A firm that rents out farm machinery needs a folding six-rotor spraying drone. Its customers treat small and wet fields that tractors spoil. They fly for a week, land hard, wash the machine with a hose and bring it back muddy. The depot must be able to change damaged pieces one by one. One person must fold the machine in the field without tools, and a single knock or slip of the hand must not let it fold up.

It works in dust, rain and crop chemicals. It must take the firm's existing battery packs: 51.8 V, 28 Ah, 10 kg, 160 mm wide, 286 mm long and 100 mm high. One pack should last for one tank.

The maker is a small light-alloy and plastics shop that will build 500 a year. It cannot lay up fibre composites, and it moulds no plastic wall thicker than 4.5 mm.

| Need | Target or limit |
|---|---|
| Liquid carried | 32 L (32 kg) |
| Mass with battery, tank empty | 35 kg at most |
| Thrust of each rotor, short burst | 235 N |
| Electrical power, loaded hover | 9.3 kW at most |
| Spray flow | at least 3.5 L/min |
| Width of one pass | at least 5 m |
| Span in flight, over rotor tips | 3.3 m at most |
| Folded, ready for transport | 1450 x 1300 x 850 mm at most |
| Loaded level landing, no lasting bend | 0.8 m/s |
| Works cost without battery | 6,500 euros at most |

## Design

**What the load asks of the rotors**

The brief allows 35 kg plus 32 kg of liquid. I doubt that a shop without composites will reach 35 kg, so I size everything for 72 kg at take-off. Each rotor then carries 72 x 9.81 / 6 = 118 N in hover. The burst of 235 N gives twice the weight in all, which leaves control in gusts.

Power sets the rotor's diameter. At 914 mm each rotor needs about 4.5 N m at 2870 rpm, so six need 6 x 4.5 x 300 rad/s = 8.1 kW at the shafts. That meets 9.3 kW if motor and controller together reach 88 %. A 762 mm rotor would need about a fifth more power and fails. The 3.3 m limit would admit rotors of about 1040 mm, but each arm would grow by 126 mm, and a folded arm would need taller legs or a wider fold. Mass is already the tightest target, so I stay at 914. With the motors 1003 mm from the centre, neighbouring tips pass 89 mm apart.

I buy outrunner motor sets rated at 4.5 N m, 9 N m peak, and drive the rotors directly. Loaded hover uses the whole continuous rating, and the load falls only as the tank empties. That leaves no margin for heat: the windings must be measured over a full tank, and a larger motor bought if they run too hot. Two 6001 bearings carry each shaft, and a clip under the lower one takes the lift.

**Folding without trusting the latch**

Arms that swing sideways lose: lift would bend them across an upright pin, and wear there would let the rotor rock up and down. Arms that fold upward need their hinge on top, and lift would then pull the joint open against its latch. I fold them down. The pin lies 30 mm below the tube's axis and the latch above it, so lift presses two flat faces together.

The full-thrust moment about the pin is 235 N x 0.515 m = 121 N m. Even if the faces met only at the tube's axis, the pin would see 121 / 0.030 = 4.0 kN. A 6 mm hardened pin in double shear bears about 72 MPa, and up to about 590 in bending, where it yields at about 850. The latch holds only the arm's weight and landing shocks. A sprung plunger bolts it, so release takes two separate actions by hand.

Folded, the lamp at the arm's end hangs 48 mm above the ground. The blades swing back along the tube, and a foam holder ties them there. Both hinge halves are milled from lengths of one aluminium extrusion, which saves a second die.

**Arms and body without lay-up**

The outer arm is a bought carbon tube, 38 mm outside and 35 inside. At the mouth of its hinge it bears 235 x 442 / 1457 mm3 = 71 MPa. Inboard I need a hollow root that changes from a 64 x 50 mm box to a round spigot. Milling it from solid wastes most of the block. At 3,000 a year I have it investment-cast in A356, with an inside that narrows all the way so that the core draws. Its neck bears 235 x 628 / 2890 mm3 = 51 MPa, and up to about three times as much at the edge of the 5 mm hole that lets the antenna's lead into each side arm. A356 stands this only in temper T6 (yield about 185 MPa), which the model doesn't call for yet.

The roots are sandwiched between a 4 mm and a 3 mm aluminium plate, both laser-cut. A root's 207 N m becomes about 3.9 kN of push and pull in the plates, shared by six M4 screws a side, with two dowels below and a spring pin on top. One large cast hub would save screws, but a bent root would then scrap the whole body. With separate roots the depot changes one root.

**Blades within a 4.5 mm wall**

The cost aim and 6,000 blades a year favour moulded glass-filled nylon over bought carbon blades. Nylon needs a thick root, and the eye is 13 mm thick. I mould it in two shots: a 4.4 mm core round a bronze bush, then 4.3 mm above and below it. Outboard of about 220 mm from the pivot the blade is thin enough for one shot.

A blade of about 132 g pulls 0.132 x 423² x 0.17 = 4.0 kN at 4040 rpm. A strap across the bolt heads takes half of it, so the bolts don't stand as cantilevers. I estimate 29 MPa in the eye in hover and 58 at full thrust. Damp nylon of this kind bears about 40 for long, so full thrust is for seconds only. A long climb could then throw a blade, so the eye and its bush must both be widened until full thrust also stays well below 40, as a wider eye alone relieves the hole's edge too little; both widths have to be worked out, and add mass and a larger hub.

**Liquid and battery**

The tank sits under the body with the battery in a bay on top of it, so that both heavy loads stay near the middle. It is rotation-moulded polyethylene with a 3.5 mm wall: 500 a year doesn't repay a blow mould, and a welded box has seams that knocks can open. The filler neck is up to 8 mm thick, so it must be turned, not moulded. The tank's bottom falls to a flat gutter along the middle, where the outlet is. Four M5 bolts hold it through aluminium posts, so the plastic carries none of their clamping. Tanks vary as they shrink, so whatever takes two or more of their inserts has slotted holes.

Liquid passes a three-way cock, suction filter, pump, flow meter and manifold to four twin nozzles under the side and rear motors. That leaves the spray behind the camera in forward flight. Eight 015 tips pass 8 x 0.54 = 4.3 L/min at 0.25 MPa.

**Legs that bend before the body does**

Each side is a loop of two bent 20 x 3 mm tubes and a skid, with a brace under a shelf in the tank's flank. Per g, a leg carries 177 N. Without the skid's help, it bears most at its lower bend, about 195 mm to the side of the foot: 35 N m / 597 mm3 = 58 MPa. At 240 MPa yield that is about 4 g, and the skid, which ties each pair of legs, eases that bend. A brace may yield first, at its holes for the tank's bolts: with ends free to turn it bears 123 N x 162 / 268 mm3 = 74 MPa per g, so about 3 g. How far its clamped ends ease that has to be worked out, or its wall thickened. The brace clamps are split die-cast tees screwed round the tubes, because a hole there would weaken a leg that already works hard. With screws on the brace's side alone the band would gape on the leg's far side and need glue, so two M3 screws close it there too. At about 1.5 kN each they give 2 x 0.15 x 3.0 = 0.9 kN of friction along the leg. Tank, liquid and battery weigh under 50 kg, so at 4 g each of the four tees carries less than 0.5 kN.

Glue in the skid's joints would scrap a whole side for one bent tube. Instead an M4 screw holds each tube on its joiner, from the inboard side and just clear of the rubber sleeve. In the leg it sits 44 mm from the foot, where the load bends the tube less than a quarter as much as at the lower bend.

**Leads, assembly and service**

Two 11 mm leads bring 180 A up to a heavy-copper board between the plates. Two power leads and one signal lead run inside each arm, low in the bore near the pin. Folding draws out 33 mm, and they have 40 mm of slack.

Leg sockets and distribution board go on the bottom plate first, then the roots, top plate and lower shell. The tank comes next, complete with pump and legs, then the outer arms, avionics, canopy and rotors. Afterwards four screws free the canopy, the filter bowl unscrews from outside, and one pin releases an outer arm once its leads and hose are unplugged and its latch is open.

**Check against the brief**

- Liquid: the tank's room is about 34 L by estimate; to be tested by filling.
- Mass: missed. The parts add up to about 40 kg, partly because plates and roots are aluminium. With the battery out, two people lift about 30 kg. To lose 5 kg, bought carbon sheet and tube must replace the aluminium plates and roots. As drawn these weigh about 5 kg in all, and carbon a little over half as much, so pods, hinges and other metal parts must lose nearly 3 kg more, and also what the wider blade eyes add; whether they can, and what it costs, has to be worked out.
- Thrust of 235 N: missed until the blade eyes are widened, as it puts 58 MPa on nylon that bears about 40 for long. It takes the motor's whole peak torque, 9 N m; to be tested, with a spin proof of the widened blades. All six at once draw about 520 A; whether the packs give that is still to be asked of the firm.
- Power: to be tested; it depends on the 88 % and the estimated 4.5 N m.
- One tank per pack: 180 A for 7.4 min is 22 Ah of 28; to be tested with transit flights.
- Flow: met on the tips' rating, 4.3 L/min for the 3.5 asked.
- Pass width: the outer nozzles stand 2.0 m apart with 110 degree fans; to be tested.
- Span: met, 2.92 m of 3.3 m.
- Folded size: met, about 1300 x 1160 x 740 mm with the holders on, inside 1450 x 1300 x 850. Open, it stands 770 mm high.
- Folding by hand, two-action release: met; the latch can't open until the plunger is pulled about 3.5 mm of its 4 mm stroke.
- Battery fit: met; the 160 x 286 mm pack slides into a tray 162 x 288 mm inside, 37 mm below the leads, and is strapped down.
- Dust, rain, washing, chemicals: gaskets, bungs and drains are in place; to be tested.
- Damaged pieces changed one by one: met for outer arms and blades, for roots once tank, legs, lower shell and top plate are off, and for each tube of the landing gear once the tank is off with its legs, as no joint there is glued. The tank hangs from the tees; how they and the skid's joints hold under a full tank and in hard landings has to be tested before release for series production.
- Landing at 0.8 m/s: the legs must take up 0.5 x 72 x 0.8² = 23 J before they yield, plus 0.7 J for each mm they give if the rotors no longer lift; to be tested. Harder loaded landings will bend them, and renters will make some. The depot then changes the bent tubes.
- Cost: not costed; it has to be worked out before tools are ordered. The moulded blades, shared hinge extrusion and rotation-moulded tank serve it; the cast roots do so only until carbon tube replaces them.

**To do next**

The model that follows has none of these changes yet:

1. Blade eyes: they hold up every release, test flights included.
2. Lost weight: it holds up release for series production.
3. Temper T6 for the cast roots: it holds up every release too.

design.py (build123d, millimetres) builds the pieces and their assembly, and ends with product, the parts list, where each made piece names the folder of its shop programs. Its other words: bodies: what moves as one, the first standing still; joins: how the copies of a body hold; joints: a tree, each at 0 in the pose drawn; stops: copies that meet at the end of a range; springs: their two ends; cables: drawn only; order: each copy with the way it comes from, and how far; show: about six seconds of the product at work; beside: lies by the product; carries: the load of its use; yearly: how many are made in a year; spec: the ratings, loads, sizes and flows of such a product; drives: what moves each axis; tools: tool points with their payload; balances: it walks, flies, swims or balances. Part 1 of 5:

FILE: design.py
"""Folding six-rotor crop sprayer with a 32 L tank. The nose points to -y; arm 1 points to +x."""
import math
from functools import cache

from build123d import *


# Layout
ARM_Z = 655  # the tubes' axes above the ground
ARMS = range(6)  # anticlockwise from +x
ARM_STEP, SIDES = 60, (1, -1)
SIDE_ARMS, REAR_ARMS, FRONT_ARMS = (0, 3), (1, 2), (4, 5)
SPRAY_ARMS = (0, 1, 2, 3)
FOLD_R, MOTOR_R, ROTOR_D = 485, 1003, 914
G_HALF = 20.955  # the pipe thread G1/2
PITCH = {3: 0.5, 4: 0.7, 5: 0.8, 6: 1.0, 8: 1.25, 12: 1.75, 16: 1.5, 18: 1.5, 20: 1.5, G_HALF: 1.814, 24: 1.5, 30: 1.5, 100: 4}
CLEAR = {3: 3.4, 4: 4.5, 5: 5.5, 6: 6.6}
LEAD_IN = 0.4
DRAFT = 1

# Roots: x is the radius, z = 0 the arm's axis
ROOT_W, ROOT_H, ROOT_CORNER = 64, 50, 7
ROOT_START = 94  # the battery's leads pass clear between the inner ends of two roots
TAPER_START, TAPER_END = 225, 372
ROOT_WALL, CORE_DRAFT, ROOT_NECK_D, ROOT_BORE, RUN_OUT_D, RUN_OUT = 2, 0.1, 39.6, 31.2, 39, 3
ROOT_SCREWS = [(x, y) for x in (100, 120, 140) for y in (-20, 20)]
SHELL_SCREW = ROOT_SCREWS[3]  # on each root this one also holds the lower shell
RIB_Y, RIB_T, RIB_CORNER, RIB_FLARE = 15, 7, 1.5, 3.5  # a rib in each inside corner takes the threads and dowels
LOWER_DOWELS, DOWEL_D, DOWEL_L, DOWEL_GRIP, DOWEL_PLAY = [(110, -20), (130, 20)], 5, 10, 0.03, 0.05
TOP_PIN, TOP_PIN_HOLE, TOP_PIN_WALL = (110, 20), 5.1, 1  # a spring pin, driven in once the top plate lies on the roots; it gives where the holes are 0.1 out of line
BUNG_L, BUNG_LIP, BUNG_LIPS_AT = 10, (1.1, 2.5), (2, 6.5)  # shuts the root's outer end round the leads; its two lips' height and width
ARM_WAYS = [(-4.5, -9, 5.5), (4.5, -9, 5.5), (0, -2.5, 3)]  # y, z and diameter of plus, minus and signal: low in the bore, near the fold's pivot
COLLAR_GROOVE, COLLAR_LIP, COLLAR_T, COLLAR_LIP_T, COLLAR_GRIP = (-4, 0.3), 2.5, 2.5, 5, 0.5
ANTENNA_R, ANTENNA_D, ANTENNA_TOP, ANTENNA_STUD = 389, 22, 82, 8
POST_L, POST_W, POST_TOP = 20, 24, 36
COAX_D, COAX_HOLE, COAX_BUSH_Z = 2.5, 5, (14.5, 19.5)  # under the antenna
LINK_R, LINK_ANGLES, LINK_D, LINK_L, LINK_FOOT, LINK_STUD, LINK_HOLE = 164, (30, 150), 9, 64, (13, 10), (6, 7), 8  # the radio's two antennas hang under the body

# Centre body
WALL_R = (179, 200, 200, 179, 203, 203)  # where each root leaves the canopy
FACET_HALF = 59
SIDE_HALF, SIDE_STEP = 46, (164, 62)
SKIRT_Z, SHELL_WALL, SKIRT_CORNER = 624, 2.5, 9
CROWN_Z, CROWN_R = 723, 1250
CROWN, CREASE, EAVES = (129, 7), (134, 11), (190, 27)  # x, and the drop from the crown
SHIELD = [(0, -138), (76, -76), (76, 115), (0, 87)]
SHIELD_H, TRIM_W, TRIM_GAP, TRIM_WALL, EDGE_R = 7.5, 17, 0.2, 2.2, 3
GILLS, GILL_X, GILL_SWEEP, GILL_W, GILL_DEPTH = (-51, -13, 25), (99, 126), 14, 7, 0.8
CAMERA_Z, CAMERA_W, CAMERA_H, CAMERA_L, CAMERA_SCREW_X, HEADLAMP_X = 666, 94, 32, 25, 24, 32
CAMERA_HOLE, CAMERA_LEAD_D, CAMERA_SEAT_T = 8, 5, 2.1
CANOPY_SCREW_Z = 635
TOP_T, BOTTOM_T, PLATE_INSET = 3, 4, 7.5
LOBE_R, LOBE_HALF, BAY_R, COUNTERSINK_D = 158, 38, 138, 9
WINDOW_R, WINDOW_CORNER, SPOKE_W, SPOKE_ANGLES = (44, 86), 8, 16, (90, 210, 330)  # three windows over the plugs and terminals
MIDDLE_HOLE, BAY_HOLE, BAY_HOLE_R = 90, 56, 125  # in the bottom plate
GASKET_T, GASKET_FREE, GASKET_EDGES = 2, 3, (-0.7, SHELL_WALL)  # squeezed, free, and in from the skirt
UPSTAND_TOP, UPSTAND_T, UPSTAND_GAP = 650, 3, 0.2
TOP_Z = ARM_Z + ROOT_H / 2
BOTTOM_Z = ARM_Z - ROOT_H / 2 - BOTTOM_T
FLOOR_Z = SKIRT_Z - GASKET_T - SHELL_WALL
SEAL_CUP_D, SEAL_CUP_HOLE, LEG_SEAL_T, LEG_SEAL_FREE = 43, 28, 3.5, 5  # the lower shell closes under each leg socket's flange
TERMINAL_ANGLE, POLES, SERVICE_ANGLE, GROMMET_R = 30, (11, -11), 90, 128  # plus and minus run side by side through one bay, and the tank's leads through another
SHELL_DRAINS, SHELL_DRAIN_D = [(0, -180), (160, 25), (0, 180), (-160, 25)], 4  # one on each side, clear of the battery
GROMMET_HOLE, BATTERY_LEAD_D, SERVICE_WAYS = 16, 11, [(2.5, 2.5, 3), (-2.5, 2.5, 3), (-2.5, -2.5, 3), (2.5, -2.5, 2.5)]  # x, y and diameter

# Distribution board
BOARD_D, BOARD_T, STANDOFF_H = 150, 3, 18
BOARD_Z = BOTTOM_Z + BOTTOM_T + STANDOFF_H
BOARD_SCREW_R, BOARD_SCREW_ANGLES = 68, (90, 210, 330)
SOCKET_R, SOCKET_PINS, SOCKET_PIN_HOLE, SOCKET_BODY, PLUG_NOSE, PLUG_GRIP = 36, 10.9, 3.8, (-2.5, 24.6), 10, 17  # XT90
TERMINAL_R, TERMINAL_W, TERMINAL_H, TERMINAL_SCREW, TERMINAL_ROWS, TERMINAL_PITCH, TERMINAL_PIN_HOLE = 63, 16, 12, 6, 6, 2.54, 1.6
LUG_W, LUG_T, LUG_HOLE, LUG_BARREL, LUG_REACH, WASHER_M6 = 14, 3, 6.4, 9.5, 25, 1.6
BOOT_WALL, BOOT_Z = 1.5, (-1.2, 12.5)  # from the terminal's top
OUTLET_R, OUTLET_HALF, OUTLET_ANGLE, OUTLET_PINS, OUTLET_PIN_HOLE, OUTLET_H, OUTLET_GRIP = 52, 8, 150, 5, 1.8, 12, 8  # XT30

# Fold joint: the origin is the middle of the butt faces
TUBE_D, TUBE_BORE, SEAT_PLAY = 38, 35, 0.1
SLEEVE_D, SLEEVE_FLATS, SLEEVE_L, SEAT_STOP, CABLE_BORE = 44, 43, 76, 8, 32
BAND_L, BAND_W, BAND_TOP, KEEL, BAND_CORNER = 13, 48, 24, -22.5, 20
PINCH_W, PINCH_DEPTH, PINCH_L, PINCH_FILLET, PINCH_Z, PINCH_X = 18, 30, 32, 8.5, -25.5, (52, 68)
SLIT_W, SLIT_R, SLIT_Z, SLIT_END, SPOT_D = 1.5, 20, -37.5, 36, 8
KEY_X, KEY_HOLE, KEY_SCREW_L = 39, 4.2, 6  # a short screw in each flat of a sleeve enters the tube, and leaves its bore free
PIVOT, KNUCKLE_R, FORK_W, TONGUE_W, FORK_PLAY = (3, -30), 7, 24, 12, 0.4
PIN_D, PIN_L, PIN_HEAD_D, PIN_HEAD_H, PIN_SLOT, PIN_THREAD, BUSH_D = 6, 33, 10, 3, 1.5, 5, 8
FOLD_RANGE, SIDE_FILLET, TONGUE_TOP, TONGUE_LEAD, BORE_CHAMFER = 90, 4.2, -25, (1.5, 0.6), 0.6
STOP_Z = PIVOT[1] - (BAND_L - PIVOT[0])  # the fork's floor reaches as far down as the hanging arm's heel
HEEL_LAND, KNUCKLE_PLAY = 5, 0.5  # the heel stops on a land of that floor, and above it the knuckle turns free
SEAL_D, SEAL_CORD, SEAL_SEAT_D, SEAL_GROOVE_W, SEAL_GROOVE_DEPTH = 35, 2, 35.6, 2.6, 1.75  # O-ring 35 x 2, stretched on its seat
LATCH_PIVOT, LATCH_W, LATCH_PLAY, LATCH_PIN, LATCH_PIN_PLAY, LATCH_PIN_GRIP = (-6.5, 29.5), 9, 0.4, 4, 0.05, 0.03
CHEEK_W, CHEEK_L, CHEEK_TOP, CATCH_L, CATCH_TOP = 20, 20, 38, 7.5, 33
LATCH_TAIL, LATCH_TAIL_R, LATCH_BEAD, HOOK_PLAY, HOOK_TIP = (-44, 40), 2, 1.5, 0.05, LATCH_PIVOT[1] - 1
CATCH_SCREW, CATCH_SCREW_Z, CATCH_SCREW_L, CATCH_SCREW_OUT = 4, LATCH_PIVOT[1] - 0.5, 6, 0.5  # a set screw in the catch takes up the hook's play
SAFETY_AT, SAFETY_THREAD, SAFETY_PIN, SAFETY_HOLE, SAFETY_STROKE = (-14.5, 32), 6, 3, 3.2, 4  # an index plunger in one cheek bolts the shut latch
SPRING_X, SPRING_D, SPRING_WIRE, SPRING_COILS, SPRING_Z, SPRING_FREE, SPRING_SEAT_D = -21, 6, 0.7, 10, (21, 38), 22, 6.5

# Pod: the origin is where the rotor's axis crosses the tube's
POD_BACK, POD_NOSE, POD_SLEEVE, POD_SEAT = -80, 44, -46, 8
POD_W, POD_TAIL_W, POD_NECK_W, POD_BORE = 61, 50, 36, 34
POD_UNDER, POD_DECK, POD_TOP, POD_LUG = 21, 42, 45, -31
POD_PINCH_X, POD_SLIT_END, POD_KEY_X = (-36, -16, 18), 4, (-24, 24)  # the rear screws enter the tube; the front ones close their holes
POCKET_X, POCKET_W, POCKET_FLOOR, POCKET_CORNER = (-68, 39), 40, 24, 7
REBATE_W, REBATE_DEPTH, POD_GASKET_FREE, DRAIN_X, DRAIN_D = 3, 1.4, 2, 30, 2.5
WELL_X, WELL_W, WELL_FLOOR = (8.5, 38), 28, 9  # where the leads rise from the tube
ESC_X, ESC_W, ESC_H, PHASE_PLUG = (-66, -4), 38, 15, (8, 20, 8)  # the plug's grip: length, width, height
MOTOR_SCREWS = [(x, y) for x in (-20, 20) for y in (-26.5, 26.5)]
COVER_FRONT, COVER_TOP, COVER_SEAT, COVER_SCREWS = -34, 55, (6, 4), [(-74.5, -17), (-74.5, 17)]
PILOT_H, PILOT_PLAY, COVER_LIP, COVER_PLAY, COVER_HOLLOW, SHAFT_CUP = 1.2, 0.1, (1.5, 2), 0.15, (-15, 43.5), (24, 41.2)
LAMP_D, LAMP_L, LAMP_WALL, LAMP_SPIGOT, LAMP_SCREW_Z, LAMP_TAB = 45, 18, 2, 3, -27, (20, -37, 4)
LAMP_SEAT_D, LAMP_BOARD_D, LAMP_BOARD_T, LAMP_PLUG = 38, 37, 1.6, 9
CLIP_R, CLIP_W, HOSE_Z, REDUCER_R = (404.5, 715), 6, -35, 885

# Motor, 9616 size
BELL_D, BELL_TOP, YOKE_Z, YOKE_WALL = 104, 84, (54.5, 78), 1.5
BASE_D, BASE_LAND, BASE_RIM_D, BASE_RIM = 82, 1.5, 100, 53
VENTS, VENT_R, VENT_W = 28, (44, 46), 5
FAN_WINDOWS, FAN_Z, FAN_CUTTER_R, FAN_DEPTH = 12, (79.5, 81.5), 10, 5.5
BELL_SPIGOT, BELL_RECESS, BELL_BOSS_D, BELL_BOSS_Z = 2.5, (97, 81.5), 40, 77
STATOR_D, STATOR_Z, TOWER_D, STATOR_SEAT_D, SLOTS, MAGNETS, AIR_GAP = 96, (58, 74), 36, 42, 36, 42, 0.5
WINDING_D, END_TURNS = (62, 91), 4
SHAFT_D, SHAFT_HEAD, SHAFT_END = 12, (18, 2.5), 41.8
BEARING_D, BEARING_W, BEARING_RING_D, BEARING_Z, TOWER_BORE = 28, 8, 17.1, (45, 68), 24  # 6001
BEARING_SEAT, SPACER_D, SPACER_BORE = BEARING_D - 0.02, 16, 12.2  # N7
CLIP_GROOVE_D, CLIP_T, CLIP_TOP = 9, 1.1, POD_TOP - 0.15  # DIN 6799, with end play under the bearing
PHASE_R, PHASE_SLOT, PHASE_PITCH, PHASE_LEAD_D = 32, (24, 11), 5, 4  # the slot passes the leads' plug with 1 to spare all round

# Rotor
BLADE_PIVOT, HUB_W, HUB_DISC_D, HUB_T, HUB_BLOCK, HUB_CORNER = 36, 26, 48, 9, (32, 32), 4
HUB_GAP, HUB_SEAT, HUB_SCREWS = 0.4, 9.5, [(x, y) for x in (-10, 10) for y in (-10, 10)]
WASHER_T, STRAP_T, STRAP_W = 1, 3, 20
BLADE_ROOT_T, BLADE_ROOT_D, BLADE_SHANK = 13, 38, 16
WASHER_D, WASHER_BORE, WASHER_GRIP, BLADE_BUSH_OUT, BLADE_BUSH_WAIST = 22, 14, 0.06, 0.8, (12.5, 3)
DISC_D, DISC_BORE, DISC_T, DISC_H, DISC_GAP = 16, 8.2, 0.4, 0.7, 1.15  # DIN 2093 C 16: a pair, 1.8 high when free, gives 150 N in the gap
BOLT_D, BOLT_L, BOLT_HOLE, BOLT_THREAD, BOLT_THREAD_L, BOLT_HEAD = 8, 22, 8.05, 6, 9, (13, 2.8)
BLADE_Z = BELL_TOP + HUB_T + WASHER_T + BLADE_ROOT_T / 2
STRAP_Z = BLADE_Z + BLADE_ROOT_T / 2 + WASHER_T
BOLT_Z = STRAP_Z + STRAP_T + DISC_GAP
BOLT_SEAT = BOLT_L - (BOLT_Z - BELL_TOP - HUB_T)
BLADE_L, BLADE_EDGE, BLADE_STEP, BLADE_BLUNT = ROTOR_D / 2 - BLADE_PIVOT, 1, 25, 75  # the section is an oval at the eye, and an aerofoil from that span on
BLADE_ROWS = [  # evenly spaced up to the tip: y and z of the leading edge; y and z of the trailing edge; thickness; camber
    (15, 0, -8, 0, 11.6, 0), (17, 0, -17, 0, 11.6, 0), (17.8, 2.2, -24, -4.5, 10.6, 0.6), (19.5, 4.6, -39, -12, 8.6, 1.9), (22, 6, -44, -16, 7.5, 2.7), (23.5, 6.3, -43, -15.8, 6.7, 3),
    (24, 6.2, -40, -13, 6, 3), (24, 5.9, -37, -10.4, 5.5, 3), (24, 5.4, -33.5, -8.3, 4.9, 2.8), (24, 5, -30, -6.6, 4.4, 2.6), (23.5, 4.7, -27, -5.2, 4.2, 2.4), (23, 4.4, -24, -4, 3.8, 2.2),
    (22, 4.1, -21, -2.9, 3.5, 2), (21, 3.8, -18.5, -1.9, 3.1, 1.7), (20, 3.5, -16, -1, 2.8, 1.5), (18.5, 3, -13.5, -0.8, 2.5, 1.2), (16.5, 2, -11.5, -1.2, 2.3, 1), (10, -1, -7, -2.4, 1.7, 0.3)]
BLADE_SPANS = [BLADE_L - BLADE_STEP * n for n in reversed(range(len(BLADE_ROWS)))]
BLADE_CORE_ROWS = [  # the first shot: how far it lies inside the leading and the trailing edge, and its thickness
    (2.5, 2.5, 4.2), (2.5, 2.5, 4.2), (2.5, 4.5, 4.2), (2.8, 11, 3.8), (3, 15, 3.4), (3.5, 17, 3), (4.5, 18, 2.6), (5.5, 19, 2.2), (7.5, 21, 1.8), (10, 24, 1.4)]
BLADE_HEEL, BLADE_CORE_HEEL = -18.9, -15.7  # flats for the gates
BLADE_CORE_EYE, BLADE_PIPS, BLADE_PIP_D = (32, 4.4), [(135, 2), (210, 4)], 2.5
BLADE_KEYS, BLADE_KEY_D = [(x, -2) for x in (60, 85, 110)], 3.5  # the second shot fills these holes in the core, and locks the two together
BLADE_STOW = 92.5  # the two tips close in over the tube

# Blade holder: x runs from the tube's axis toward the blades
HOLDER_T, HOLDER_GRIP, HOLDER_THROAT, HOLDER_NOTCH = 20, 1, (28, 40), 4
HOLDER_HALF = [(-40, 41, 6), (58, 46, 60), (104, 63, 20), (130, 36, 8)]
HOLDER_SLOTS = [(102, 28, 100), (57, 22, 70)]  # x, width and length; the first takes both blades
HOLDERS_AT, HOLDER_PITCH = (-520, 530), (180, 135)  # taken off for flight, they lie on the ground

# Nozzles, under the pods
MOUNT_X, MOUNT_W, MOUNT_Z = (-23, 25), 26, (-42, -21.5)
SPIGOT_D, SPIGOT_L, SPIGOT_FLATS, SPIGOT_WAIST, STEM_BORE, STEM_BORE_TOP = 12, 14, 10, (2, 7), 10.2, -61.5  # the nozzle's push-in spigot has six flats
STEM_SEAT_D, STEM_SEAT_L, STEM_LOCK_Z, STEM_LOCK_L = SPIGOT_D + 0.2, 20, -53, 8
STEM_SCREW, STEM_SCREW_DEPTH, STEM_COUNTERSINK, MOUNT_FLOOR = 6, 16.5, 13.5, POD_LUG - 0.5
STEM_STEPS = [(28, -47), (20, -80), (16, -125), (22, -134)]  # diameter, and the z that it ends at
STEM_WINDOW, STEM_WINDOW_W = (-66, -86), 7
VALVE_Z, COUPLING_Z, FORK_Z, BRANCH_ANGLE, BRANCH_L = -151, -170, -189, 38, 35
VALVE_STEPS = [(17, 13), (33, 25), (22, 34), (12, 44)]  # diameter, and the y that it ends at

# Landing gear: the front leg on the +x side
LEG_D, LEG_BEND = 20, 50
LEG_WALL, SKID_WALL = 3, 2
SKID_X, SKID_Z, SKID_HALF = 305, 14, 187
JOINER_SPIGOT, JOINER_COLLAR, JOINER_BORE, JOINER_SCREW = 52, 4, 8, 46  # the screws stand clear of the sleeve
SKID_L = 2 * (SKID_HALF - JOINER_COLLAR)
LEG_AT, SOCKET_FLOOR = (105, -136), 3
LEG_PATH = [(*LEG_AT, BOTTOM_Z - SOCKET_FLOOR), (*LEG_AT, 548), (266, -386, 132), (SKID_X, -316, SKID_Z), (SKID_X, -SKID_HALF, SKID_Z)]
SOCKET_D, SOCKET_L, SOCKET_FLANGE, SOCKET_PCD, SOCKET_BOLT_Z, CROSS_HOLE = 26, 30, (41, 7), 33, 606, 4.2
FOOT_D, FOOT_BORE, FOOT_L, FOOT_RIBS = 28, 19.6, 76, 5
BRACE_D, BRACE_WALL, BRACE_BEND, BRACE_X, BRACE_Y, BRACE_Z = 18, 3, 45, 186, 174, 309
BRACE_BAND_HALF, BRACE_END_L, BRACE_END_WALL, BRACE_END_PLAY, BRACE_END_GAP = 14, 42, 2.6, 0.1, 0.4  # a split tee: a band round the leg and a socket for the brace
BRACE_LUG_HALF, BRACE_LUG_T, BRACE_SCREW_X, BRACE_SCREW_Z, BRACE_FAR_SCREW = 18.5, 4.8, 14.8, (19, 33), (8, -16)  # the lugs and their screws; the last, x and z, closes the band on the leg's far side
TANK_POST_D, TANK_POST_FLOOR, SADDLE_DEPTH, SADDLE_WASHER = 9, 3, 2.5, (16, 2)  # a post in each of the tank's bolt holes

# Tank: each facet of the +x half, by three points of its plane
TANK_EDGE, TANK_TOP, TANK_HALF = 8, 463, 204
TANK_WALL, TANK_BOTTOM = 3.5, 176
GUTTER_HALF = 24  # a flat along the bottom, for the seals
TANK_FRONT = ((0, -217, 440), (0, -238, 338))
TANK_FACETS = [
    ((0, 0, TANK_TOP), (1, 0, TANK_TOP), (0, 1, TANK_TOP)),  # deck
    (TANK_FRONT[0], (1, -217, 440), (0, -43, TANK_TOP)),  # foredeck
    (*TANK_FRONT, (1, -217, 440)),  # front
    ((64, -218, 440), (89, -239, 338), (152, -136, 451)),  # front corner
    ((150, 0, TANK_TOP), (TANK_HALF, 0, 367), (TANK_HALF, 1, 367)),  # shoulder
    ((TANK_HALF, 0, 0), (TANK_HALF, 1, 0), (TANK_HALF, 0, 1)),  # belt
    ((TANK_HALF, 0, 310), (TANK_HALF, 1, 310), (132, 0, 197)),  # lower side
    (TANK_FRONT[1], (1, -238, 338), (0, -140, 193)),  # lower front
    ((89, -239, 335), (192, -135, 322), (132, -62, 197)),  # lower front corner
    ((GUTTER_HALF, 0, TANK_BOTTOM), (GUTTER_HALF, 1, TANK_BOTTOM), (132, 0, 197)),  # bottom, falling to the middle
    ((148, 132, 457), (TANK_HALF, 149, 369), (140, 226, 368)),  # rear shoulder
    ((140, 226, 368), (TANK_HALF, 149, 369), (TANK_HALF, 149, 310)),  # rear corner
    ((140, 226, 330), (200, 149, 318), (130, 84, 197)),  # lower rear corner
    ((0, 278, 295), (1, 278, 295), (0, 190, 193)),  # lower rear
    ((0, -140, 193), (1, -140, 193), (0, -100, TANK_BOTTOM)),  # ramp to the gutter
    ((0, 280, 345), (1, 280, 345), (0, 278, 295)),  # rear belt
    ((0, 280, 345), (1, 280, 345), (0, 262, TANK_TOP)),  # rear
    ((0, 0, TANK_BOTTOM), (1, 0, TANK_BOTTOM), (0, 1, TANK_BOTTOM))]  # gutter
SPOUT_HALF, SPOUT_Y, SPOUT_TOP, SPOUT_CHIN = 64, (190, 347), 478, ((347, 436), (262, 342))
SPOUT_BLEND, DENT_RIM, BAY_RIM, INNER_RIM = 6, 6, 5, 2
FILLER_Y, NECK_D, NECK_TOP, CAP_D, CAP_Z = 283, 100, 506, 120, (488, 512)
NECK_BORE, NECK_HOLE, NECK_FLANGE, NECK_RELIEF = 84, 96, (110, 4), 94.5
BASKET_SEAT, CAP_SEAL_T, CAP_SEAL_FREE = (89, 2), 2, 2.5  # the strainer's rim lies under the sealing face
BAY_HALF, BAY_FLOOR, BAY_END = 93, 430, 142
NOTCH_X, NOTCH_FLOOR, NOTCH_END = (68, 99), 416, -172
PUMP_BAY_HALF, PUMP_BAY_Y, PUMP_BAY_TOP = 62, -166, 328
SHELF_X, SHELF_Z = 172, BRACE_Z + BRACE_D / 2 + TANK_POST_FLOOR
SCOOP_Y, SCOOP_D, SCOOP_FLOOR, TANK_BOLT_HOLE = 91, 34, 371, TANK_POST_D + 1
FLUTE_W, FLUTE_DEPTH = 30, 8
OUTLET_Y, LEVEL_Y = 52, 10
BOSS_D, BOSS_L, BOSS_FLANGE, BOSS_BORE = 30, 13, (40, 4), 14  # the outlet, flush with the gutter
COCK_Z, COCK_D, COCK_BORE, COCK_FOOT, COCK_LEVER, DRAIN_TAIL = -30, 20, 10, -48, (38, 10, 5), 44  # under the outlet
FILTER_D, FILTER_HEAD, FILTER_THREAD, FILTER_TAIL, BOWL_L, BOWL_FLOOR = 36, (22, 44), (30, 10), (33, 26), 60, 3  # beside the cock, toward -x
VENT_AT = (126, -10)
BUSHING_HOLE, BUSHING_BORE, BUSHING_FLANGE, BUSHING_LIP, FITTING_D = 24, 17.2, (32, 2), 2.5, 18  # the fitting's stem squeezes the bushing's wall by a sixth
LEAD_CLIPS, CLIP_EYE, CLIP_FOOT = [(10, -104, 422), (12, -104, 265)], (11, 6.6), 3  # facet, x and z of the clips for the tank's leads
NUT_D, NUT_L, NUT_THREAD = 8, 10, 8.5  # blind heat-set insert M4, in a moulded boss that keeps the wall shut
SCREW_SLOT_W, EAR_SLOT_L, TRAY_SLOT_L = 4.8, 6.5, 8  # what is screwed to the inserts has slots, as no two tanks shrink alike
RADAR_Z, RADAR_PITCH, RADAR_T = 385, 60, 14
TERRAIN_Y, TANK_HUB_Y, BELLY_PITCH, TERRAIN_BOX, HUB_BOX = 118, -50, 68, (56, 56, 18), (40, 52, 22)  # terrain radar and pump driver
COMPASS_Z, COMPASS_BOX = 245, (34, 40, 14)  # low on the tank's back, far from the battery's leads and the motors
HUB_PORTS = {"supply": (-1, 15), "obstacle": (-1, 0), "pump": (-1, -15), "level": (1, 15), "terrain": (1, 0), "compass": (1, -15)}  # side and y of its sockets
HUB_PLUG_D, HUB_PLUG_L, HUB_PLUG_NOSE = 14, 18, (10, 7)
PUMP_Y, PUMP_Z, PUMP_PORT, PUMP_FEET = -197, (176, 322), (8, 214), [(x, z) for x in (-41, 41) for z in (250, 300)]
PUMP_FOOT_T, PUMP_NUT_X, ELBOW_X, ELBOW_L, PORT_D, PORT_L = 4, (33, 46), 72, 28, 18, 10  # ports M18 x 1.5
PUMP_EYES, PUMP_EYE, PUMP_WEB_Z = [(x, 232) for x in (-41, 41)], (6, 10, 1), (239, 243)  # a brass eyelet in each lower corner of the foot: bore, flange and its thickness
BLEED_Z, BLEED_X, BLEED_D = 186, (21, 84), 6
TRAY_HALF, TRAY_T, TRAY_SIDE, TRAY_BEND, TRAY_GAP = 81, 1.5, 26, 2, 3  # the strap runs in the gap under it
TRAY_LIP, TRAY_LIP_X = 10, (52, 75)  # two at the back stop the battery
TRAY_RAMP, TRAY_RAMP_HALF = [(45, 7.5), (-65, 24)], 77  # in front, bends and flats: a stop, and the ramp that leads over it
TRAY_WING, TRAY_WING_FOOT = [(20, 22)], 5  # each side flares out in front
TRAY_SCREWS = [(x, y) for x in (-50, 50) for y in (-125, 105)]
TRAY_Z = BAY_FLOOR + TRAY_GAP
BATTERY_W, BATTERY_H, BATTERY_Y, BATTERY_FOOT = 160, 95, (-158, 128), 5
BATTERY_Z = TRAY_Z + TRAY_T
GRIP_Y, GRIP_Z, GRIP_DEPTH = (-151, -121), (503, 527), 14  # a finger recess in each flank
BELT_Y, BELT_W, BELT_T = -20, 25, 2  # the battery's strap
PLUG_Y, PLUG_Z, PLUG_TOP, PLUG_LEADS = -135, 480, 535, [(118, -65), (118, -44)]
METER_AT, MANIFOLD_AT = (-45, -50), (-45, 50)  # under the lower shell
FLUID_Z, FLUID_L, FLUID_PITCH, FLUID_EAR = 607, 56, 44, 3
AVIONICS_R, AVIONICS_L, CONTROLLER = 102, 52, (73, 47, 17)  # on the top plate
AVIONICS = {"Satellite receiver": (30, 40, 14), "Bus hub": (90, 50, 16), "Power module": (150, 36, 15), "Radio": (210, 50, 22), "Camera interface": (270, 38, 13)}  # angle, width, height

X, Y, Z = Vector(1, 0, 0), Vector(0, 1, 0), Vector(0, 0, 1)


# ---------------------------------------------------------------- sketching aids

def tan(angle):
    return math.tan(math.radians(angle))


def polar(r, angle, across=0):
    """The point r out along that angle, and so far across it."""
    return tuple(Vector(r, across).rotate(Axis.Z, angle))[:2]


def outline(corners, plane=Plane.XY):
    """A face through corners (u, v) or (u, v, radius) on that plane."""
    points, ends = [Vector(*c[:2]) for c in corners], []
    for k, here in enumerate(points):
        back, on = (points[k - 1] - here).normalized(), (points[(k + 1) % len(points)] - here).normalized()
        radius, half = corners[k][2] if len(corners[k]) > 2 else 0, math.radians(back.get_angle(on)) / 2
        reach = radius / math.tan(half)
        ends.append((here + back * reach, here + (back + on).normalized() * radius * (1 / math.sin(half) - 1) if radius else None, here + on * reach))
    edges = []
    for k, (start, middle, end) in enumerate(ends):
        if (start - ends[k - 1][2]).length > 1e-5:
            edges.append(Edge.make_line(ends[k - 1][2], start))
        if middle:
            edges.append(Edge.make_three_point_arc(start, middle, end))
    face = Face(Wire(edges))
    return plane * (face if face.normal_at().Z > 0 else -face)


def rectangle(u, v, radius=0, plane=Plane.XY):
    return outline([(u[0], v[0], radius), (u[1], v[0], radius), (u[1], v[1], radius), (u[0], v[1], radius)], plane)


def both(size):
    return -size / 2, size / 2


def mirrored(half):
    """A whole outline from its +x half, which runs from the front to the back."""
    return half + [(-c[0], *c[1:]) for c in reversed(half) if c[0]]


def inset(corners, by, radius=0):
    """An anticlockwise outline moved in; its corners' radius follows."""
    points, out = [Vector(*c[:2]) for c in corners], []
    for k, here in enumerate(points):
        a, b = (here - points[k - 1]).normalized(), (points[(k + 1) % len(points)] - here).normalized()
        moved = here + Z.cross(a + b) * (by / (1 + a.dot(b)))
        out.append((moved.X, moved.Y, max(radius - math.copysign(by, a.cross(b).Z), 1) if radius else 0))
    return out


def drafted(corners, z, by=0, radius=0, draft=DRAFT):
    """A prism from z[0] to z[1] whose sides lean in."""
    steps = (by, by + abs(z[1] - z[0]) * tan(draft))
    return Solid.make_loft([outline(inset(corners, step, radius), Plane.XY.offset(h)).outer_wire() for step, h in zip(steps, z)], ruled=True)


def block(x, y, z):
    return Solid.make_box(x[1] - x[0], y[1] - y[0], z[1] - z[0], Plane((x[0], y[0], z[0])))


def rod(at, along, d, length):
    return Solid.make_cylinder(d / 2, length, Plane(at, z_dir=along))


def holes(places, along, d, depth):
    add([rod(at, along, d, depth) for at in places], mode=Mode.SUBTRACT)


def blind_threads(places, along, d, depth):
    """Tapped holes, drilled three pitches deeper than the thread."""
    holes(places, along, d, depth)
    holes(places, along, d - PITCH[d], depth + 3 * PITCH[d])


def turn(profile, mode=Mode.ADD):
    """Revolves corners (diameter, z) about Z."""
    revolve(outline([(c[0] / 2, *c[1:]) for c in profile], Plane.XZ), Axis.Z, mode=mode)


def across(corners, width, mode=Mode.ADD):
    """Extrudes a side view (x, z) evenly to both sides."""
    extrude(outline(corners, Plane.XZ), width / 2, both=True, mode=mode)


def along_x(section, x, mode=Mode.ADD):
    """Extrudes a section that is drawn in (y, z)."""
    extrude(Plane.YZ.offset(x[0]) * section, x[1] - x[0], dir=X, mode=mode)


def along_z(plan, z, mode=Mode.ADD):
    extrude(Plane.XY.offset(z[0]) * plan, z[1] - z[0], dir=Z, mode=mode)


def facing(at, way, x=None):
    """The place of a part whose own +z points that way."""
    return Location(Plane(at, x_dir=x, z_dir=way))


# ---------------------------------------------------------------- roots

def root_section(x, width, height, corner, d, blend):
    """Between a box whose sides lean in from the parting (blend 0) and a circle of diameter d (blend 1)."""
    lean = (height / 2 - corner) * tan(DRAFT)
    box = [(width / 2, 0, 90 + DRAFT), (width / 2 - lean, height / 2 - corner, 90 + DRAFT), (width / 2 - lean - corner, height / 2, 180)]
    ring = [(*polar(d / 2, angle), 90 + angle) for angle in (0, 25, 62)]
    quarter = [[a + (b - a) * blend for a, b in zip(p, q)] for p, q in zip(box, ring)]
    half = quarter + [(-y, z, 360 - heading) for y, z, heading in reversed(quarter)]
    edges = []
    for side in (1, -1):
        for (y0, z0, h0), (y1, z1, h1) in zip(half, half[1:]):
            handle = math.dist((y0, z0), (y1, z1)) / (3 * math.cos(math.radians(h1 - h0) / 4) ** 2)
            poles = [(y0, z0), tuple(Vector(y0, z0) + polar(handle, h0))[:2], tuple(Vector(y1, z1) - polar(handle, h1))[:2], (y1, z1)]
            edges.append(Edge.make_bezier(*[(x, side * y, side * z) for y, z in poles]))
    return Wire(edges)


def root_taper(width, height, corner, d, fall=0):
    """Sections from the box to the round, easing in and out; a core keeps falling at both ends."""
    rows = [k / 6 for k in range(7)]
    return [root_section(TAPER_START + (TAPER_END - TAPER_START) * t, width, height, corner, d, (1 - fall) * t * t * (3 - 2 * t) + fall * t) for t in rows]


def spigot_profile(d=TUBE_D - SEAT_PLAY):
    """Diameter and x, from the lead-in at its end to the run-out at the neck."""
    end = FOLD_R - SEAT_STOP
    return [(d - 2 * LEAD_IN, end), (d, end - LEAD_IN), (d, TAPER_END + RUN_OUT), (RUN_OUT_D, TAPER_END)]


@cache
def root_outside(spigot=TUBE_D - SEAT_PLAY):
    end = FOLD_R - SEAT_STOP
    with BuildPart() as body:
        sections = root_taper(ROOT_W, ROOT_H, ROOT_CORNER, ROOT_NECK_D, 0.4)
        add(Solid.make_loft(sections))
        extrude(Face(sections[0]), TAPER_START - ROOT_START, dir=-X)
        revolve(outline([(TAPER_END, 0), *[(x, d / 2) for d, x in reversed(spigot_profile(spigot))], (end, 0)]), Axis.X)
    return body.part


def rib_corners():
    """It flares into both walls."""
    side, top, under = ROOT_W / 2, ROOT_H / 2, ROOT_H / 2 - RIB_T
    return [(RIB_Y - RIB_FLARE, top, 0), (RIB_Y, top - RIB_FLARE, RIB_CORNER), (RIB_Y, under, RIB_CORNER), (side - RIB_FLARE, under, RIB_CORNER), (side, under - RIB_FLARE, 0), (side, top, 0)]


@cache
def root_core(past=0):
    """The room inside, which narrows all the way so that its core draws. The four ribs run out in the taper."""
    width, height, corner = ROOT_W - 2 * ROOT_WALL, ROOT_H - 2 * ROOT_WALL, ROOT_CORNER - ROOT_WALL
    less, more = 2 * (TAPER_START - ROOT_START) * tan(CORE_DRAFT), 2 * past * tan(CORE_DRAFT)
    spigot = FOLD_R - SEAT_STOP - TAPER_END + past
    with BuildPart() as core:
        sections = root_taper(width - less, height - less, corner, ROOT_BORE, 0.4)
        add(Solid.make_loft(sections))
        add(Solid.make_loft([root_section(ROOT_START - past, width + more, height + more, corner, 0, 0), sections[0]], ruled=True))
        add(Solid.make_loft([sections[-1], root_section(TAPER_END + spigot, width, height, corner, ROOT_BORE - 2 * spigot * tan(CORE_DRAFT), 1)], ruled=True))
        for y in SIDES:
            for z in SIDES:
                along_x(outline([(y * u, z * v, r) for u, v, r in rib_corners()]), (ROOT_START - past, TAPER_END), Mode.SUBTRACT)
    return core.part


def root_dowels():
    """Where the two dowels enter the root's underside."""
    return [(x, y, -ROOT_H / 2) for x, y in LOWER_DOWELS]


@cache
def make_root():
    with BuildPart() as root:
        add(root_outside())
        add(root_core(1), mode=Mode.SUBTRACT)
        holes([(x, y, ROOT_H) for x, y in ROOT_SCREWS], -Z, 4, 2 * ROOT_H)
        holes(root_dowels(), Z, DOWEL_D - DOWEL_GRIP, ROOT_H / 2)
        holes([(*TOP_PIN, 0)], Z, TOP_PIN_HOLE, ROOT_H)
        holes([(FOLD_R - KEY_X, TUBE_D, 0)], -Y, KEY_HOLE, 2 * TUBE_D)
    return root.part


def make_side_root():
    """The same casting, with a hole for the antenna's lead in its top, which lift compresses."""
    with BuildPart() as root:
        add(make_root())
        holes([(ANTENNA_R, 0, 0)], Z, COAX_HOLE, TUBE_D)
    return root.part


def make_root_bung():
    """x = 0 is the root's outer end."""
    r, (high, wide) = ROOT_BORE / 2, BUNG_LIP
    lips = [corner for x in BUNG_LIPS_AT for corner in ((-x, r), (-x, r + high), (-x - wide, r))]
    with BuildPart() as bung:  # its slits close as it is pushed in, and are left off
        revolve(outline([(0, 0), (0, r), *lips, (-BUNG_L, r - 1), (-BUNG_L, 0)]), Axis.X)
        for y, z, d in ARM_WAYS:
            holes([(0, y, z)], -X, d, BUNG_L)
    return bung.part


def collar_bore():
    return rectangle(both(ROOT_W - 2 * COLLAR_GRIP), both(ROOT_H - 2 * COLLAR_GRIP), ROOT_CORNER - COLLAR_GRIP)


def collar_section(thickness):
    """Its flat foot carries the canopy's rim on across the notch, so that the gasket seals all round."""
    half = ROOT_W / 2 + thickness
    return outline(mirrored([(half, SKIRT_Z - ARM_Z, 1), (half, ROOT_H / 2 + thickness, ROOT_CORNER + thickness)]))


@cache
def collar_outside():
    with BuildPart() as collar:
        along_x(collar_section(COLLAR_T), COLLAR_GROOVE)
        along_x(collar_section(COLLAR_LIP_T), (COLLAR_GROOVE[0] - COLLAR_LIP, COLLAR_GROOVE[0]))
        along_x(collar_section(COLLAR_LIP_T), (COLLAR_GROOVE[1], COLLAR_GROOVE[1] + COLLAR_LIP))
    return collar.part


def make_root_collar():
    """Its two lips take the canopy's wall between them; x = 0 is the wall's outer face."""
    with BuildPart() as collar:
        add(collar_outside())
        along_x(collar_bore(), (-20, 20), Mode.SUBTRACT)
    return collar.part


def post_section():
    with BuildSketch() as section:
        Circle(SLEEVE_D / 2)
        add(rectangle(both(POST_W), (0, POST_TOP), 2))
        add(rectangle(both(PINCH_W), (-PINCH_DEPTH, 0), 2))
        fillet([v for v in section.vertices() if abs(math.hypot(v.X, v.Y) - SLEEVE_D / 2) < 1e-4 and abs(v.Y) > 1], SIDE_FILLET)
        Circle(TUBE_D / 2, mode=Mode.SUBTRACT)
    return section.sketch


def make_antenna_mount():
    with BuildPart() as mount:
        along_x(post_section(), both(POST_L))
        add(block(both(POST_L), both(SLIT_W), (-PINCH_DEPTH, 0)), mode=Mode.SUBTRACT)
        holes([(0, 0, POST_TOP)], -Z, ANTENNA_STUD, POST_TOP)
        pinch_holes([0])
    return mount.part


# ---------------------------------------------------------------- centre body

def skirt_plan():
    """The canopy's outline: a facet square to each root, with nose, flanks and tail between them."""
    front = [polar(WALL_R[5], 5 * ARM_STEP, side * FACET_HALF) for side in (-1, 1)]
    rear = [polar(WALL_R[1], ARM_STEP, side * FACET_HALF) for side in (-1, 1)]
    flank = [(SIDE_STEP[0], -SIDE_STEP[1]), (WALL_R[0], -SIDE_HALF), (WALL_R[0], SIDE_HALF), SIDE_STEP]
    return mirrored(front + flank + rear)


def flank_screws():
    """Where the four canopy screws stand on the skirt, and the way that it faces there."""
    plan, out = skirt_plan(), []
    for k in (1, 5, 9, 13):
        a, b = Vector(*plan[k]), Vector(*plan[k + 1])
        way = (b - a).normalized().cross(Z)
        out.append(((a + b) / 2 + Z * CANOPY_SCREW_Z - way * (CANOPY_SCREW_Z - SKIRT_Z) * tan(DRAFT), (way + Z * tan(DRAFT)).normalized()))
    return out


@cache
def roof(lift=0):
    """All that lies under the canopy's top: an arched crown, a crease and a sloping eave on each side."""
    top = CROWN_Z + lift
    shift = min(lift, 0) * 0.2
    half = [(CROWN[0] + shift, top - CROWN[1]), (CREASE[0] + shift, top - CREASE[1]), (EAVES[0], top - EAVES[1]), (EAVES[0], FLOOR_Z - 120)]
    with BuildPart() as dome:
        with BuildSketch(Plane.XZ):
            with BuildLine():
                Polyline(half + [(-x, z) for x, z in reversed(half)])
                ThreePointArc((-half[0][0], half[0][1]), (0, top), half[0])
            make_face()
        revolve(axis=Axis((0, 0, CROWN_Z - CROWN_R), X), revolution_arc=30)
    return dome.part.rotate(Axis((0, 0, CROWN_Z - CROWN_R), X), -15)


def roof_z(x, y):
    """The crown's height."""
    arch = (CROWN[0] ** 2 + CROWN[1] ** 2) / (2 * CROWN[1])
    return CROWN_Z - CROWN_R + math.sqrt((CROWN_R - arch + math.sqrt(arch ** 2 - x * x)) ** 2 - y * y)


@cache
def canopy_form(wall=0):
    """The canopy's outside, or with a wall the room inside it."""
    with BuildPart() as form:
        add(drafted(skirt_plan(), (SKIRT_Z, CROWN_Z + 10), wall, SKIRT_CORNER))
        add(roof(-wall), mode=Mode.INTERSECT)
        if not wall:
            skirt = [face for face in form.faces() if 0 < face.normal_at().Z < 0.1]
            fillet([edge for face in skirt for edge in face.edges() if edge.bounding_box().min.Z > TOP_Z + 10], EDGE_R)
        add((drafted(mirrored(SHIELD), (CROWN_Z - 24, CROWN_Z + 10), wall, 5) & roof(SHIELD_H - wall)))
    return form.part


@cache
def gills():
    """Three shallow louvres on each side of the shield."""
    with BuildPart() as cuts:
        for side in (-1, 1):
            for y in GILLS:
                corners = [(side * GILL_X[0], y), (side * GILL_X[1], y + GILL_SWEEP), (side * GILL_X[1], y + GILL_SWEEP + GILL_W), (side * GILL_X[0], y + GILL_W)]
                along_z(outline(corners), (CROWN_Z - 20, CROWN_Z))
        add(roof(-GILL_DEPTH), mode=Mode.SUBTRACT)
    return cuts.part


def root_notches(thickness, depth, open_below=True):
    """A gap for each collar, which widens toward its open end."""
    half, top = ROOT_W / 2 + thickness, ARM_Z + ROOT_H / 2 + thickness
    flare = (top - FLOOR_Z) * tan(DRAFT)
    gap = outline(mirrored([(half + flare * open_below, FLOOR_Z), (half + flare * (not open_below), top, ROOT_CORNER + thickness)]))
    return [Rot(0, 0, ARM_STEP * k) * Solid.extrude(Plane.YZ.offset(WALL_R[k] - depth) * gap, X * (depth + 5)) for k in ARMS]


def nose_y():
    """The floor of the camera's recess."""
    return skirt_plan()[0][1] + (CAMERA_Z + CAMERA_H / 2 - SKIRT_Z) * tan(DRAFT) + 0.2

@cache
def nose_recess():
    """The camera's seat, with the holes for its screws and its lead."""
    with BuildPart() as recess:
        with BuildSketch(Plane.XZ.offset(-nose_y())):
            with Locations((0, CAMERA_Z)):
                SlotOverall(CAMERA_W + 1, CAMERA_H + 1)
        extrude(amount=60, taper=-DRAFT)
        add([rod((x, nose_y(), CAMERA_Z), Y, d, 2.5) for x, d in ((-CAMERA_SCREW_X, CLEAR[3]), (CAMERA_SCREW_X, CLEAR[3]), (0, CAMERA_HOLE))])
    return recess.part


@cache
def canopy_shell():
    with BuildPart() as shell:
        add(canopy_form())
        add(canopy_form(SHELL_WALL), mode=Mode.SUBTRACT)
        add(root_notches(COLLAR_T, 10), mode=Mode.SUBTRACT)
    return shell.part


def make_canopy():
    with BuildPart() as canopy:
        add(canopy_shell())
        add(gills(), mode=Mode.SUBTRACT)
        add(nose_recess(), mode=Mode.SUBTRACT)
        for at, way in flank_screws():
            holes([at + way], -way, CLEAR[3], 6)
    return canopy.part


@cache
def trim_bar(wall=0):
    """The +x half of the bevel round the shield, swept from its tip; it dips into the roof. With a wall, the room under it."""
    plan, inner, outer = [Vector(*c) for c in SHIELD], TRIM_GAP + 0.8 * wall, TRIM_W - 2.4 * wall
    out = [(b - a).normalized().cross(Z) for a, b in zip(plan, plan[1:])]
    mitres = [Y / out[0].Y] + [(a + b) / (1 + a.dot(b)) for a, b in zip(out, out[1:])] + [Y / out[-1].Y]
    section = [(inner, -3), (outer + 0.2, -3), (outer, 1.2 - 0.4 * wall), (inner + 2.5 - 0.6 * wall, SHIELD_H - 1.1 * wall), (inner + 0.3, SHIELD_H - 1.1 * wall)]
    ribs = []
    for k, t in [(0, 0), (0, 0.5), *[(1, n / 5) for n in range(5)], (2, 0), (2, 1)]:
        at, way = plan[k] + (plan[k + 1] - plan[k]) * t, mitres[k] + (mitres[k + 1] - mitres[k]) * t
        spots = [(at + way * reach, up) for reach, up in section]
        ribs.append(Wire.make_polygon([(p.X, p.Y, roof_z(p.X, p.Y) + up) for p, up in spots]))
    return Solid.make_loft(ribs, ruled=True)


def make_chevron_trim():
    with BuildPart() as trim:
        add(trim_bar())
        add(trim_bar(TRIM_WALL), mode=Mode.SUBTRACT)
        mirror(about=Plane.YZ)
        add(roof(), mode=Mode.SUBTRACT)
    return trim.part


def on_arms(points):
    return [polar(x, ARM_STEP * k, y) for k in ARMS for x, y in points]


def leg_places():
    return [(sx * LEG_AT[0], sy * LEG_AT[1]) for sx in (1, -1) for sy in (1, -1)]


def socket_screws(at=(0, 0)):
    return [tuple(Vector(*at) + polar(SOCKET_PCD / 2, 45 + 90 * k))[:2] for k in range(4)]


def board_screws():
    return [polar(BOARD_SCREW_R, angle) for angle in BOARD_SCREW_ANGLES]


def top_plan():
    """A lobe over each root, and a bay between them where the leads come up."""
    corners = []
    for k in ARMS:
        corners += [(*polar(LOBE_R, ARM_STEP * k, side * LOBE_HALF), 6) for side in (-1, 1)]
        corners.append((*polar(BAY_R, ARM_STEP * (k + 0.5)), 20))
    return outline(corners)


def top_windows():
    with BuildSketch() as windows:
        Circle(WINDOW_R[1])
        Circle(WINDOW_R[0], mode=Mode.SUBTRACT)
        with PolarLocations(sum(WINDOW_R) / 2, len(SPOKE_ANGLES), SPOKE_ANGLES[0]):
            Rectangle(WINDOW_R[1], SPOKE_W, mode=Mode.SUBTRACT)
        fillet([v for v in windows.vertices() if abs(v.Y) > 1e-4], WINDOW_CORNER)
    return windows.sketch


def make_top_plate():
    """Its outer ring takes the roots' thrust; the middle only carries the flight controller."""
    with BuildPart() as plate:
        along_z(top_plan(), (0, TOP_T))
        along_z(top_windows(), (0, TOP_T), Mode.SUBTRACT)
        holes(on_arms(ROOT_SCREWS), Z, CLEAR[4], TOP_T)
        holes(on_arms([TOP_PIN]), Z, TOP_PIN_HOLE, TOP_T)
    return plate.part


def bottom_plan():
    return outline([(x, y, 6) for x, y, _ in inset(skirt_plan(), PLATE_INSET)])


def bottom_holes():
    """Diameter and places of all that is not reamed, tapped or countersunk."""
    bays = [polar(BAY_HOLE_R, ARM_STEP * (k + 0.5)) for k in ARMS]
    return [(CLEAR[4], on_arms(ROOT_SCREWS)), (CLEAR[3], board_screws()), (BAY_HOLE, bays), (LINK_HOLE, link_places()), (MIDDLE_HOLE, [(0, 0)])]


def make_bottom_plate():
    with BuildPart() as plate:
        along_z(bottom_plan(), (0, BOTTOM_T))
        for d, places in bottom_holes():
            holes(places, Z, d, BOTTOM_T)
        holes(on_arms(LOWER_DOWELS), Z, DOWEL_D + DOWEL_PLAY, BOTTOM_T)
        holes(fluid_screws(), Z, 3, BOTTOM_T)
        with Locations([(*p, BOTTOM_T) for at in leg_places() for p in socket_screws(at)]):
            CounterSinkHole(CLEAR[4] / 2, COUNTERSINK_D / 2, BOTTOM_T, 90)
    return plate.part


def fluid_screws():
    return [(x + step, y) for x, y in (METER_AT, MANIFOLD_AT) for step in both(FLUID_PITCH)]


def grommet_places():
    """Plus, minus, and the tank's leads."""
    return [polar(GROMMET_R, TERMINAL_ANGLE, y) for y in POLES] + [polar(GROMMET_R, SERVICE_ANGLE)]


def link_places():
    return [polar(LINK_R, angle) for angle in LINK_ANGLES]


@cache
def shell_upstand():
    """The wall inside the canopy's skirt, between the collars, with a pad for each screw's insert."""
    outside, foot = SHELL_WALL + UPSTAND_GAP - GASKET_T * tan(DRAFT), FLOOR_Z + SHELL_WALL
    with BuildPart() as wall:
        add(drafted(skirt_plan(), (foot, UPSTAND_TOP), outside, SKIRT_CORNER))
        add(drafted(skirt_plan(), (foot, UPSTAND_TOP), outside + UPSTAND_T, SKIRT_CORNER, -DRAFT / 2), mode=Mode.SUBTRACT)
        for at, way in flank_screws():
            pad = drafted([(-2.9, -7), (0, -7), (0, 7), (-2.9, 7)], (foot, CANOPY_SCREW_Z + 7), draft=DRAFT / 2)
            add(Pos(at.X, at.Y) * Rot(0, 0, math.degrees(math.atan2(way.Y, way.X))) * Pos(-outside - 1.4, 0) * pad)
        add(root_notches(COLLAR_LIP_T + 0.3, 12, open_below=False), mode=Mode.SUBTRACT)
    return wall.part


@cache
def seal_cup(wall=0):
    """The room for a leg socket's flange and its seal, or with a wall the cup's outside."""
    floor, top = BOTTOM_Z - SOCKET_FLANGE[1] - LEG_SEAL_T - wall, FLOOR_Z + SHELL_WALL - wall
    with BuildPart() as cup:
        turn([(0, floor), (SEAL_CUP_D + 2 * wall, floor, 0.8 + wall), (SEAL_CUP_D + 2 * wall + 2 * (top - floor) * tan(2 * DRAFT), top), (0, top)])
    return cup.part


def shell_floor():
    with BuildPart() as floor:
        add(drafted(skirt_plan(), (FLOOR_Z, FLOOR_Z + SHELL_WALL), 0, SKIRT_CORNER))
        for places, d in ((on_arms([SHELL_SCREW]), 9.2), (fluid_screws(), 8)):
            with Locations([(*p, FLOOR_Z + SHELL_WALL) for p in places]):
                Cone(d / 2, d / 2 - 0.2, BOTTOM_Z - FLOOR_Z - SHELL_WALL, align=(Align.CENTER, Align.CENTER, Align.MIN))
        with Locations(leg_places()):
            add(seal_cup(SHELL_WALL))
            add(seal_cup(), mode=Mode.SUBTRACT)
        for places, d in ((on_arms([SHELL_SCREW]), CLEAR[4]), (leg_places(), SEAL_CUP_HOLE), (grommet_places(), GROMMET_HOLE), (fluid_screws(), CLEAR[3]),
                          (link_places(), CLEAR[LINK_STUD[0]]), (SHELL_DRAINS, SHELL_DRAIN_D)):
            holes([(*p, FLOOR_Z - 10) for p in places], Z, d, 20)
    return floor.part


def make_lower_shell():
    with BuildPart() as shell:
        add(shell_floor())
        add(shell_upstand())
        for at, way in flank_screws():
            holes([at], -way, 4, 12)
    return shell.part


def gasket_corners(by):
    return inset(skirt_plan(), by, SKIRT_CORNER)


def gasket_plan():
    return outline(gasket_corners(GASKET_EDGES[0])) - outline(gasket_corners(GASKET_EDGES[1]))


def make_canopy_gasket():  # closed-cell silicone foam
    with BuildPart() as gasket:
        along_z(gasket_plan(), (0, GASKET_FREE))
    return gasket.part


def make_leg_seal():  # closed-cell silicone foam
    return make_ring(SOCKET_FLANGE[0], SOCKET_D, LEG_SEAL_FREE)


def battery_terminals():
    """Plus, then minus."""
    return [polar(TERMINAL_R, TERMINAL_ANGLE, y) for y in POLES]


def terminal_pins():
    return [tuple(place.position)[:2] for place in GridLocations(TERMINAL_PITCH, TERMINAL_PITCH, TERMINAL_ROWS, TERMINAL_ROWS).local_locations]


def make_distribution_board():
    with BuildPart() as board:
        add(rod((0, 0, 0), Z, BOARD_D, BOARD_T))
        holes(board_screws(), Z, 3.2, BOARD_T)
        holes(on_arms([(SOCKET_R, y) for y in both(SOCKET_PINS)]), Z, SOCKET_PIN_HOLE, BOARD_T)
        holes([polar(TERMINAL_R + x, TERMINAL_ANGLE, pole + y) for pole in POLES for x, y in terminal_pins()], Z, TERMINAL_PIN_HOLE, BOARD_T)
        holes([polar(OUTLET_R + x, OUTLET_ANGLE, y) for x in both(OUTLET_PINS) for y in both(2 * OUTLET_HALF)], Z, OUTLET_PIN_HOLE, BOARD_T)
    return board.part


# ---------------------------------------------------------------- fold joint

def hinge_section():
    """The extrusion that both halves are cut from."""
    with BuildSketch() as section:
        add(rectangle(both(BAND_W), (KEEL, BAND_TOP), BAND_CORNER))
        add(rectangle(both(CHEEK_W), (0, CHEEK_TOP)))
        add(rectangle(both(FORK_W), (STOP_Z, 0)))
        Circle(CABLE_BORE / 2, mode=Mode.SUBTRACT)
    return section.sketch


def sleeve_section():
    with BuildSketch() as section:
        Circle(SLEEVE_D / 2)
        Rectangle(SLEEVE_FLATS, SLEEVE_D + 1, mode=Mode.INTERSECT)
        add(rectangle(both(PINCH_W), (-PINCH_DEPTH, 0)))
        fillet([v for v in section.vertices() if abs(abs(v.X) - PINCH_W / 2) < 1e-4 and v.Y > -SLEEVE_D / 2], PINCH_FILLET)
        Circle(CABLE_BORE / 2, mode=Mode.SUBTRACT)
    return section.sketch


def cheek_section():
    """The latch's cheeks run on over the sleeve."""
    with BuildSketch() as section:
        Circle(SLEEVE_D / 2)
        add(rectangle(both(CHEEK_W), (0, CHEEK_TOP)))
        fillet([v for v in section.vertices() if abs(math.hypot(v.X, v.Y) - SLEEVE_D / 2) < 1e-4 and v.Y > 1], PINCH_FILLET)
        add(rectangle(both(2 * CHEEK_W), (CABLE_BORE / 2, CHEEK_TOP)), mode=Mode.INTERSECT)
        add(hinge_section(), mode=Mode.INTERSECT)
    return section.sketch


def pinch_holes(xs):
    """Clear in the +y lug, with a seat for the head, and tapped in the other."""
    holes([(x, 0, PINCH_Z) for x in xs], Y, CLEAR[4], PINCH_W)
    holes([(x, 0, PINCH_Z) for x in xs], -Y, 4, PINCH_W)
    holes([(x, PINCH_W / 2, PINCH_Z) for x in xs], Y, SPOT_D, PINCH_W)


def slit(x):
    """What the slitting saw takes between two places of its arbor."""
    add(Solid.extrude(rectangle((min(x) - SLIT_R, max(x) + SLIT_R), (SLIT_Z - SLIT_R, SLIT_Z + SLIT_R), SLIT_R, Plane.XZ.offset(SLIT_W / 2)), Y * SLIT_W), mode=Mode.SUBTRACT)


def sleeve_side(way):
    """The sleeve's side view, from the band's top round its far end to the knuckle."""
    corners = [(BAND_L, BAND_TOP), (SLEEVE_L, BAND_TOP), (SLEEVE_L, -PINCH_DEPTH), (SLEEVE_L - PINCH_L, -PINCH_DEPTH), (SLEEVE_L - PINCH_L, KEEL, SIDE_FILLET)]
    return [(way * c[0], *c[1:]) for c in corners]


def sleeve_seat(way):
    """The tube's seat with its slit, pinch screws and locating screws, and a broken edge where the leads cross the butt face."""
    add(Solid.make_cone(CABLE_BORE / 2 + BORE_CHAMFER, CABLE_BORE / 2, BORE_CHAMFER, Plane((0, 0, 0), z_dir=X * way)), mode=Mode.SUBTRACT)
    holes([(way * SEAT_STOP, 0, 0)], X * way, TUBE_D, SLEEVE_L)
    add(Solid.make_cone(TUBE_D / 2, TUBE_D / 2 + LEAD_IN, LEAD_IN, Plane((way * (SLEEVE_L - LEAD_IN), 0, 0), z_dir=X * way)), mode=Mode.SUBTRACT)
    slit((way * SLIT_END, way * (SLEEVE_L + SLIT_R)))
    pinch_holes([way * x for x in PINCH_X])
    holes([(way * KEY_X, BAND_W, 0)], -Y, 4, 2 * BAND_W)


def fork_slot(low=PIVOT[1] - 2 * KNUCKLE_R):
    """Its floor is the stop of the hanging arm."""
    return rectangle(both(TONGUE_W + FORK_PLAY), (low, KEEL + 0.5), 2.6)


def knuckle_relief():
    return fork_slot(STOP_Z + HEEL_LAND)


def inner_side():
    """A fork below, and the latch's cheeks on top."""
    nose, high, rise = PIVOT[0] + KNUCKLE_R, PIVOT[1] + KNUCKLE_R, 20
    low = PIVOT[1] - KNUCKLE_R * tan(45 - rise / 2)
    fork = [(-BAND_L, KEEL, SIDE_FILLET), (-BAND_L, STOP_Z, 3), (nose - (low - STOP_Z) / tan(rise), STOP_Z), (nose, low, KNUCKLE_R), (nose, high, KNUCKLE_R), (0, high)]
    return sleeve_side(-1)[1:] + fork + [(0, CHEEK_TOP, 6), (-CHEEK_L, CHEEK_TOP, 5), (-CHEEK_L, BAND_TOP)]
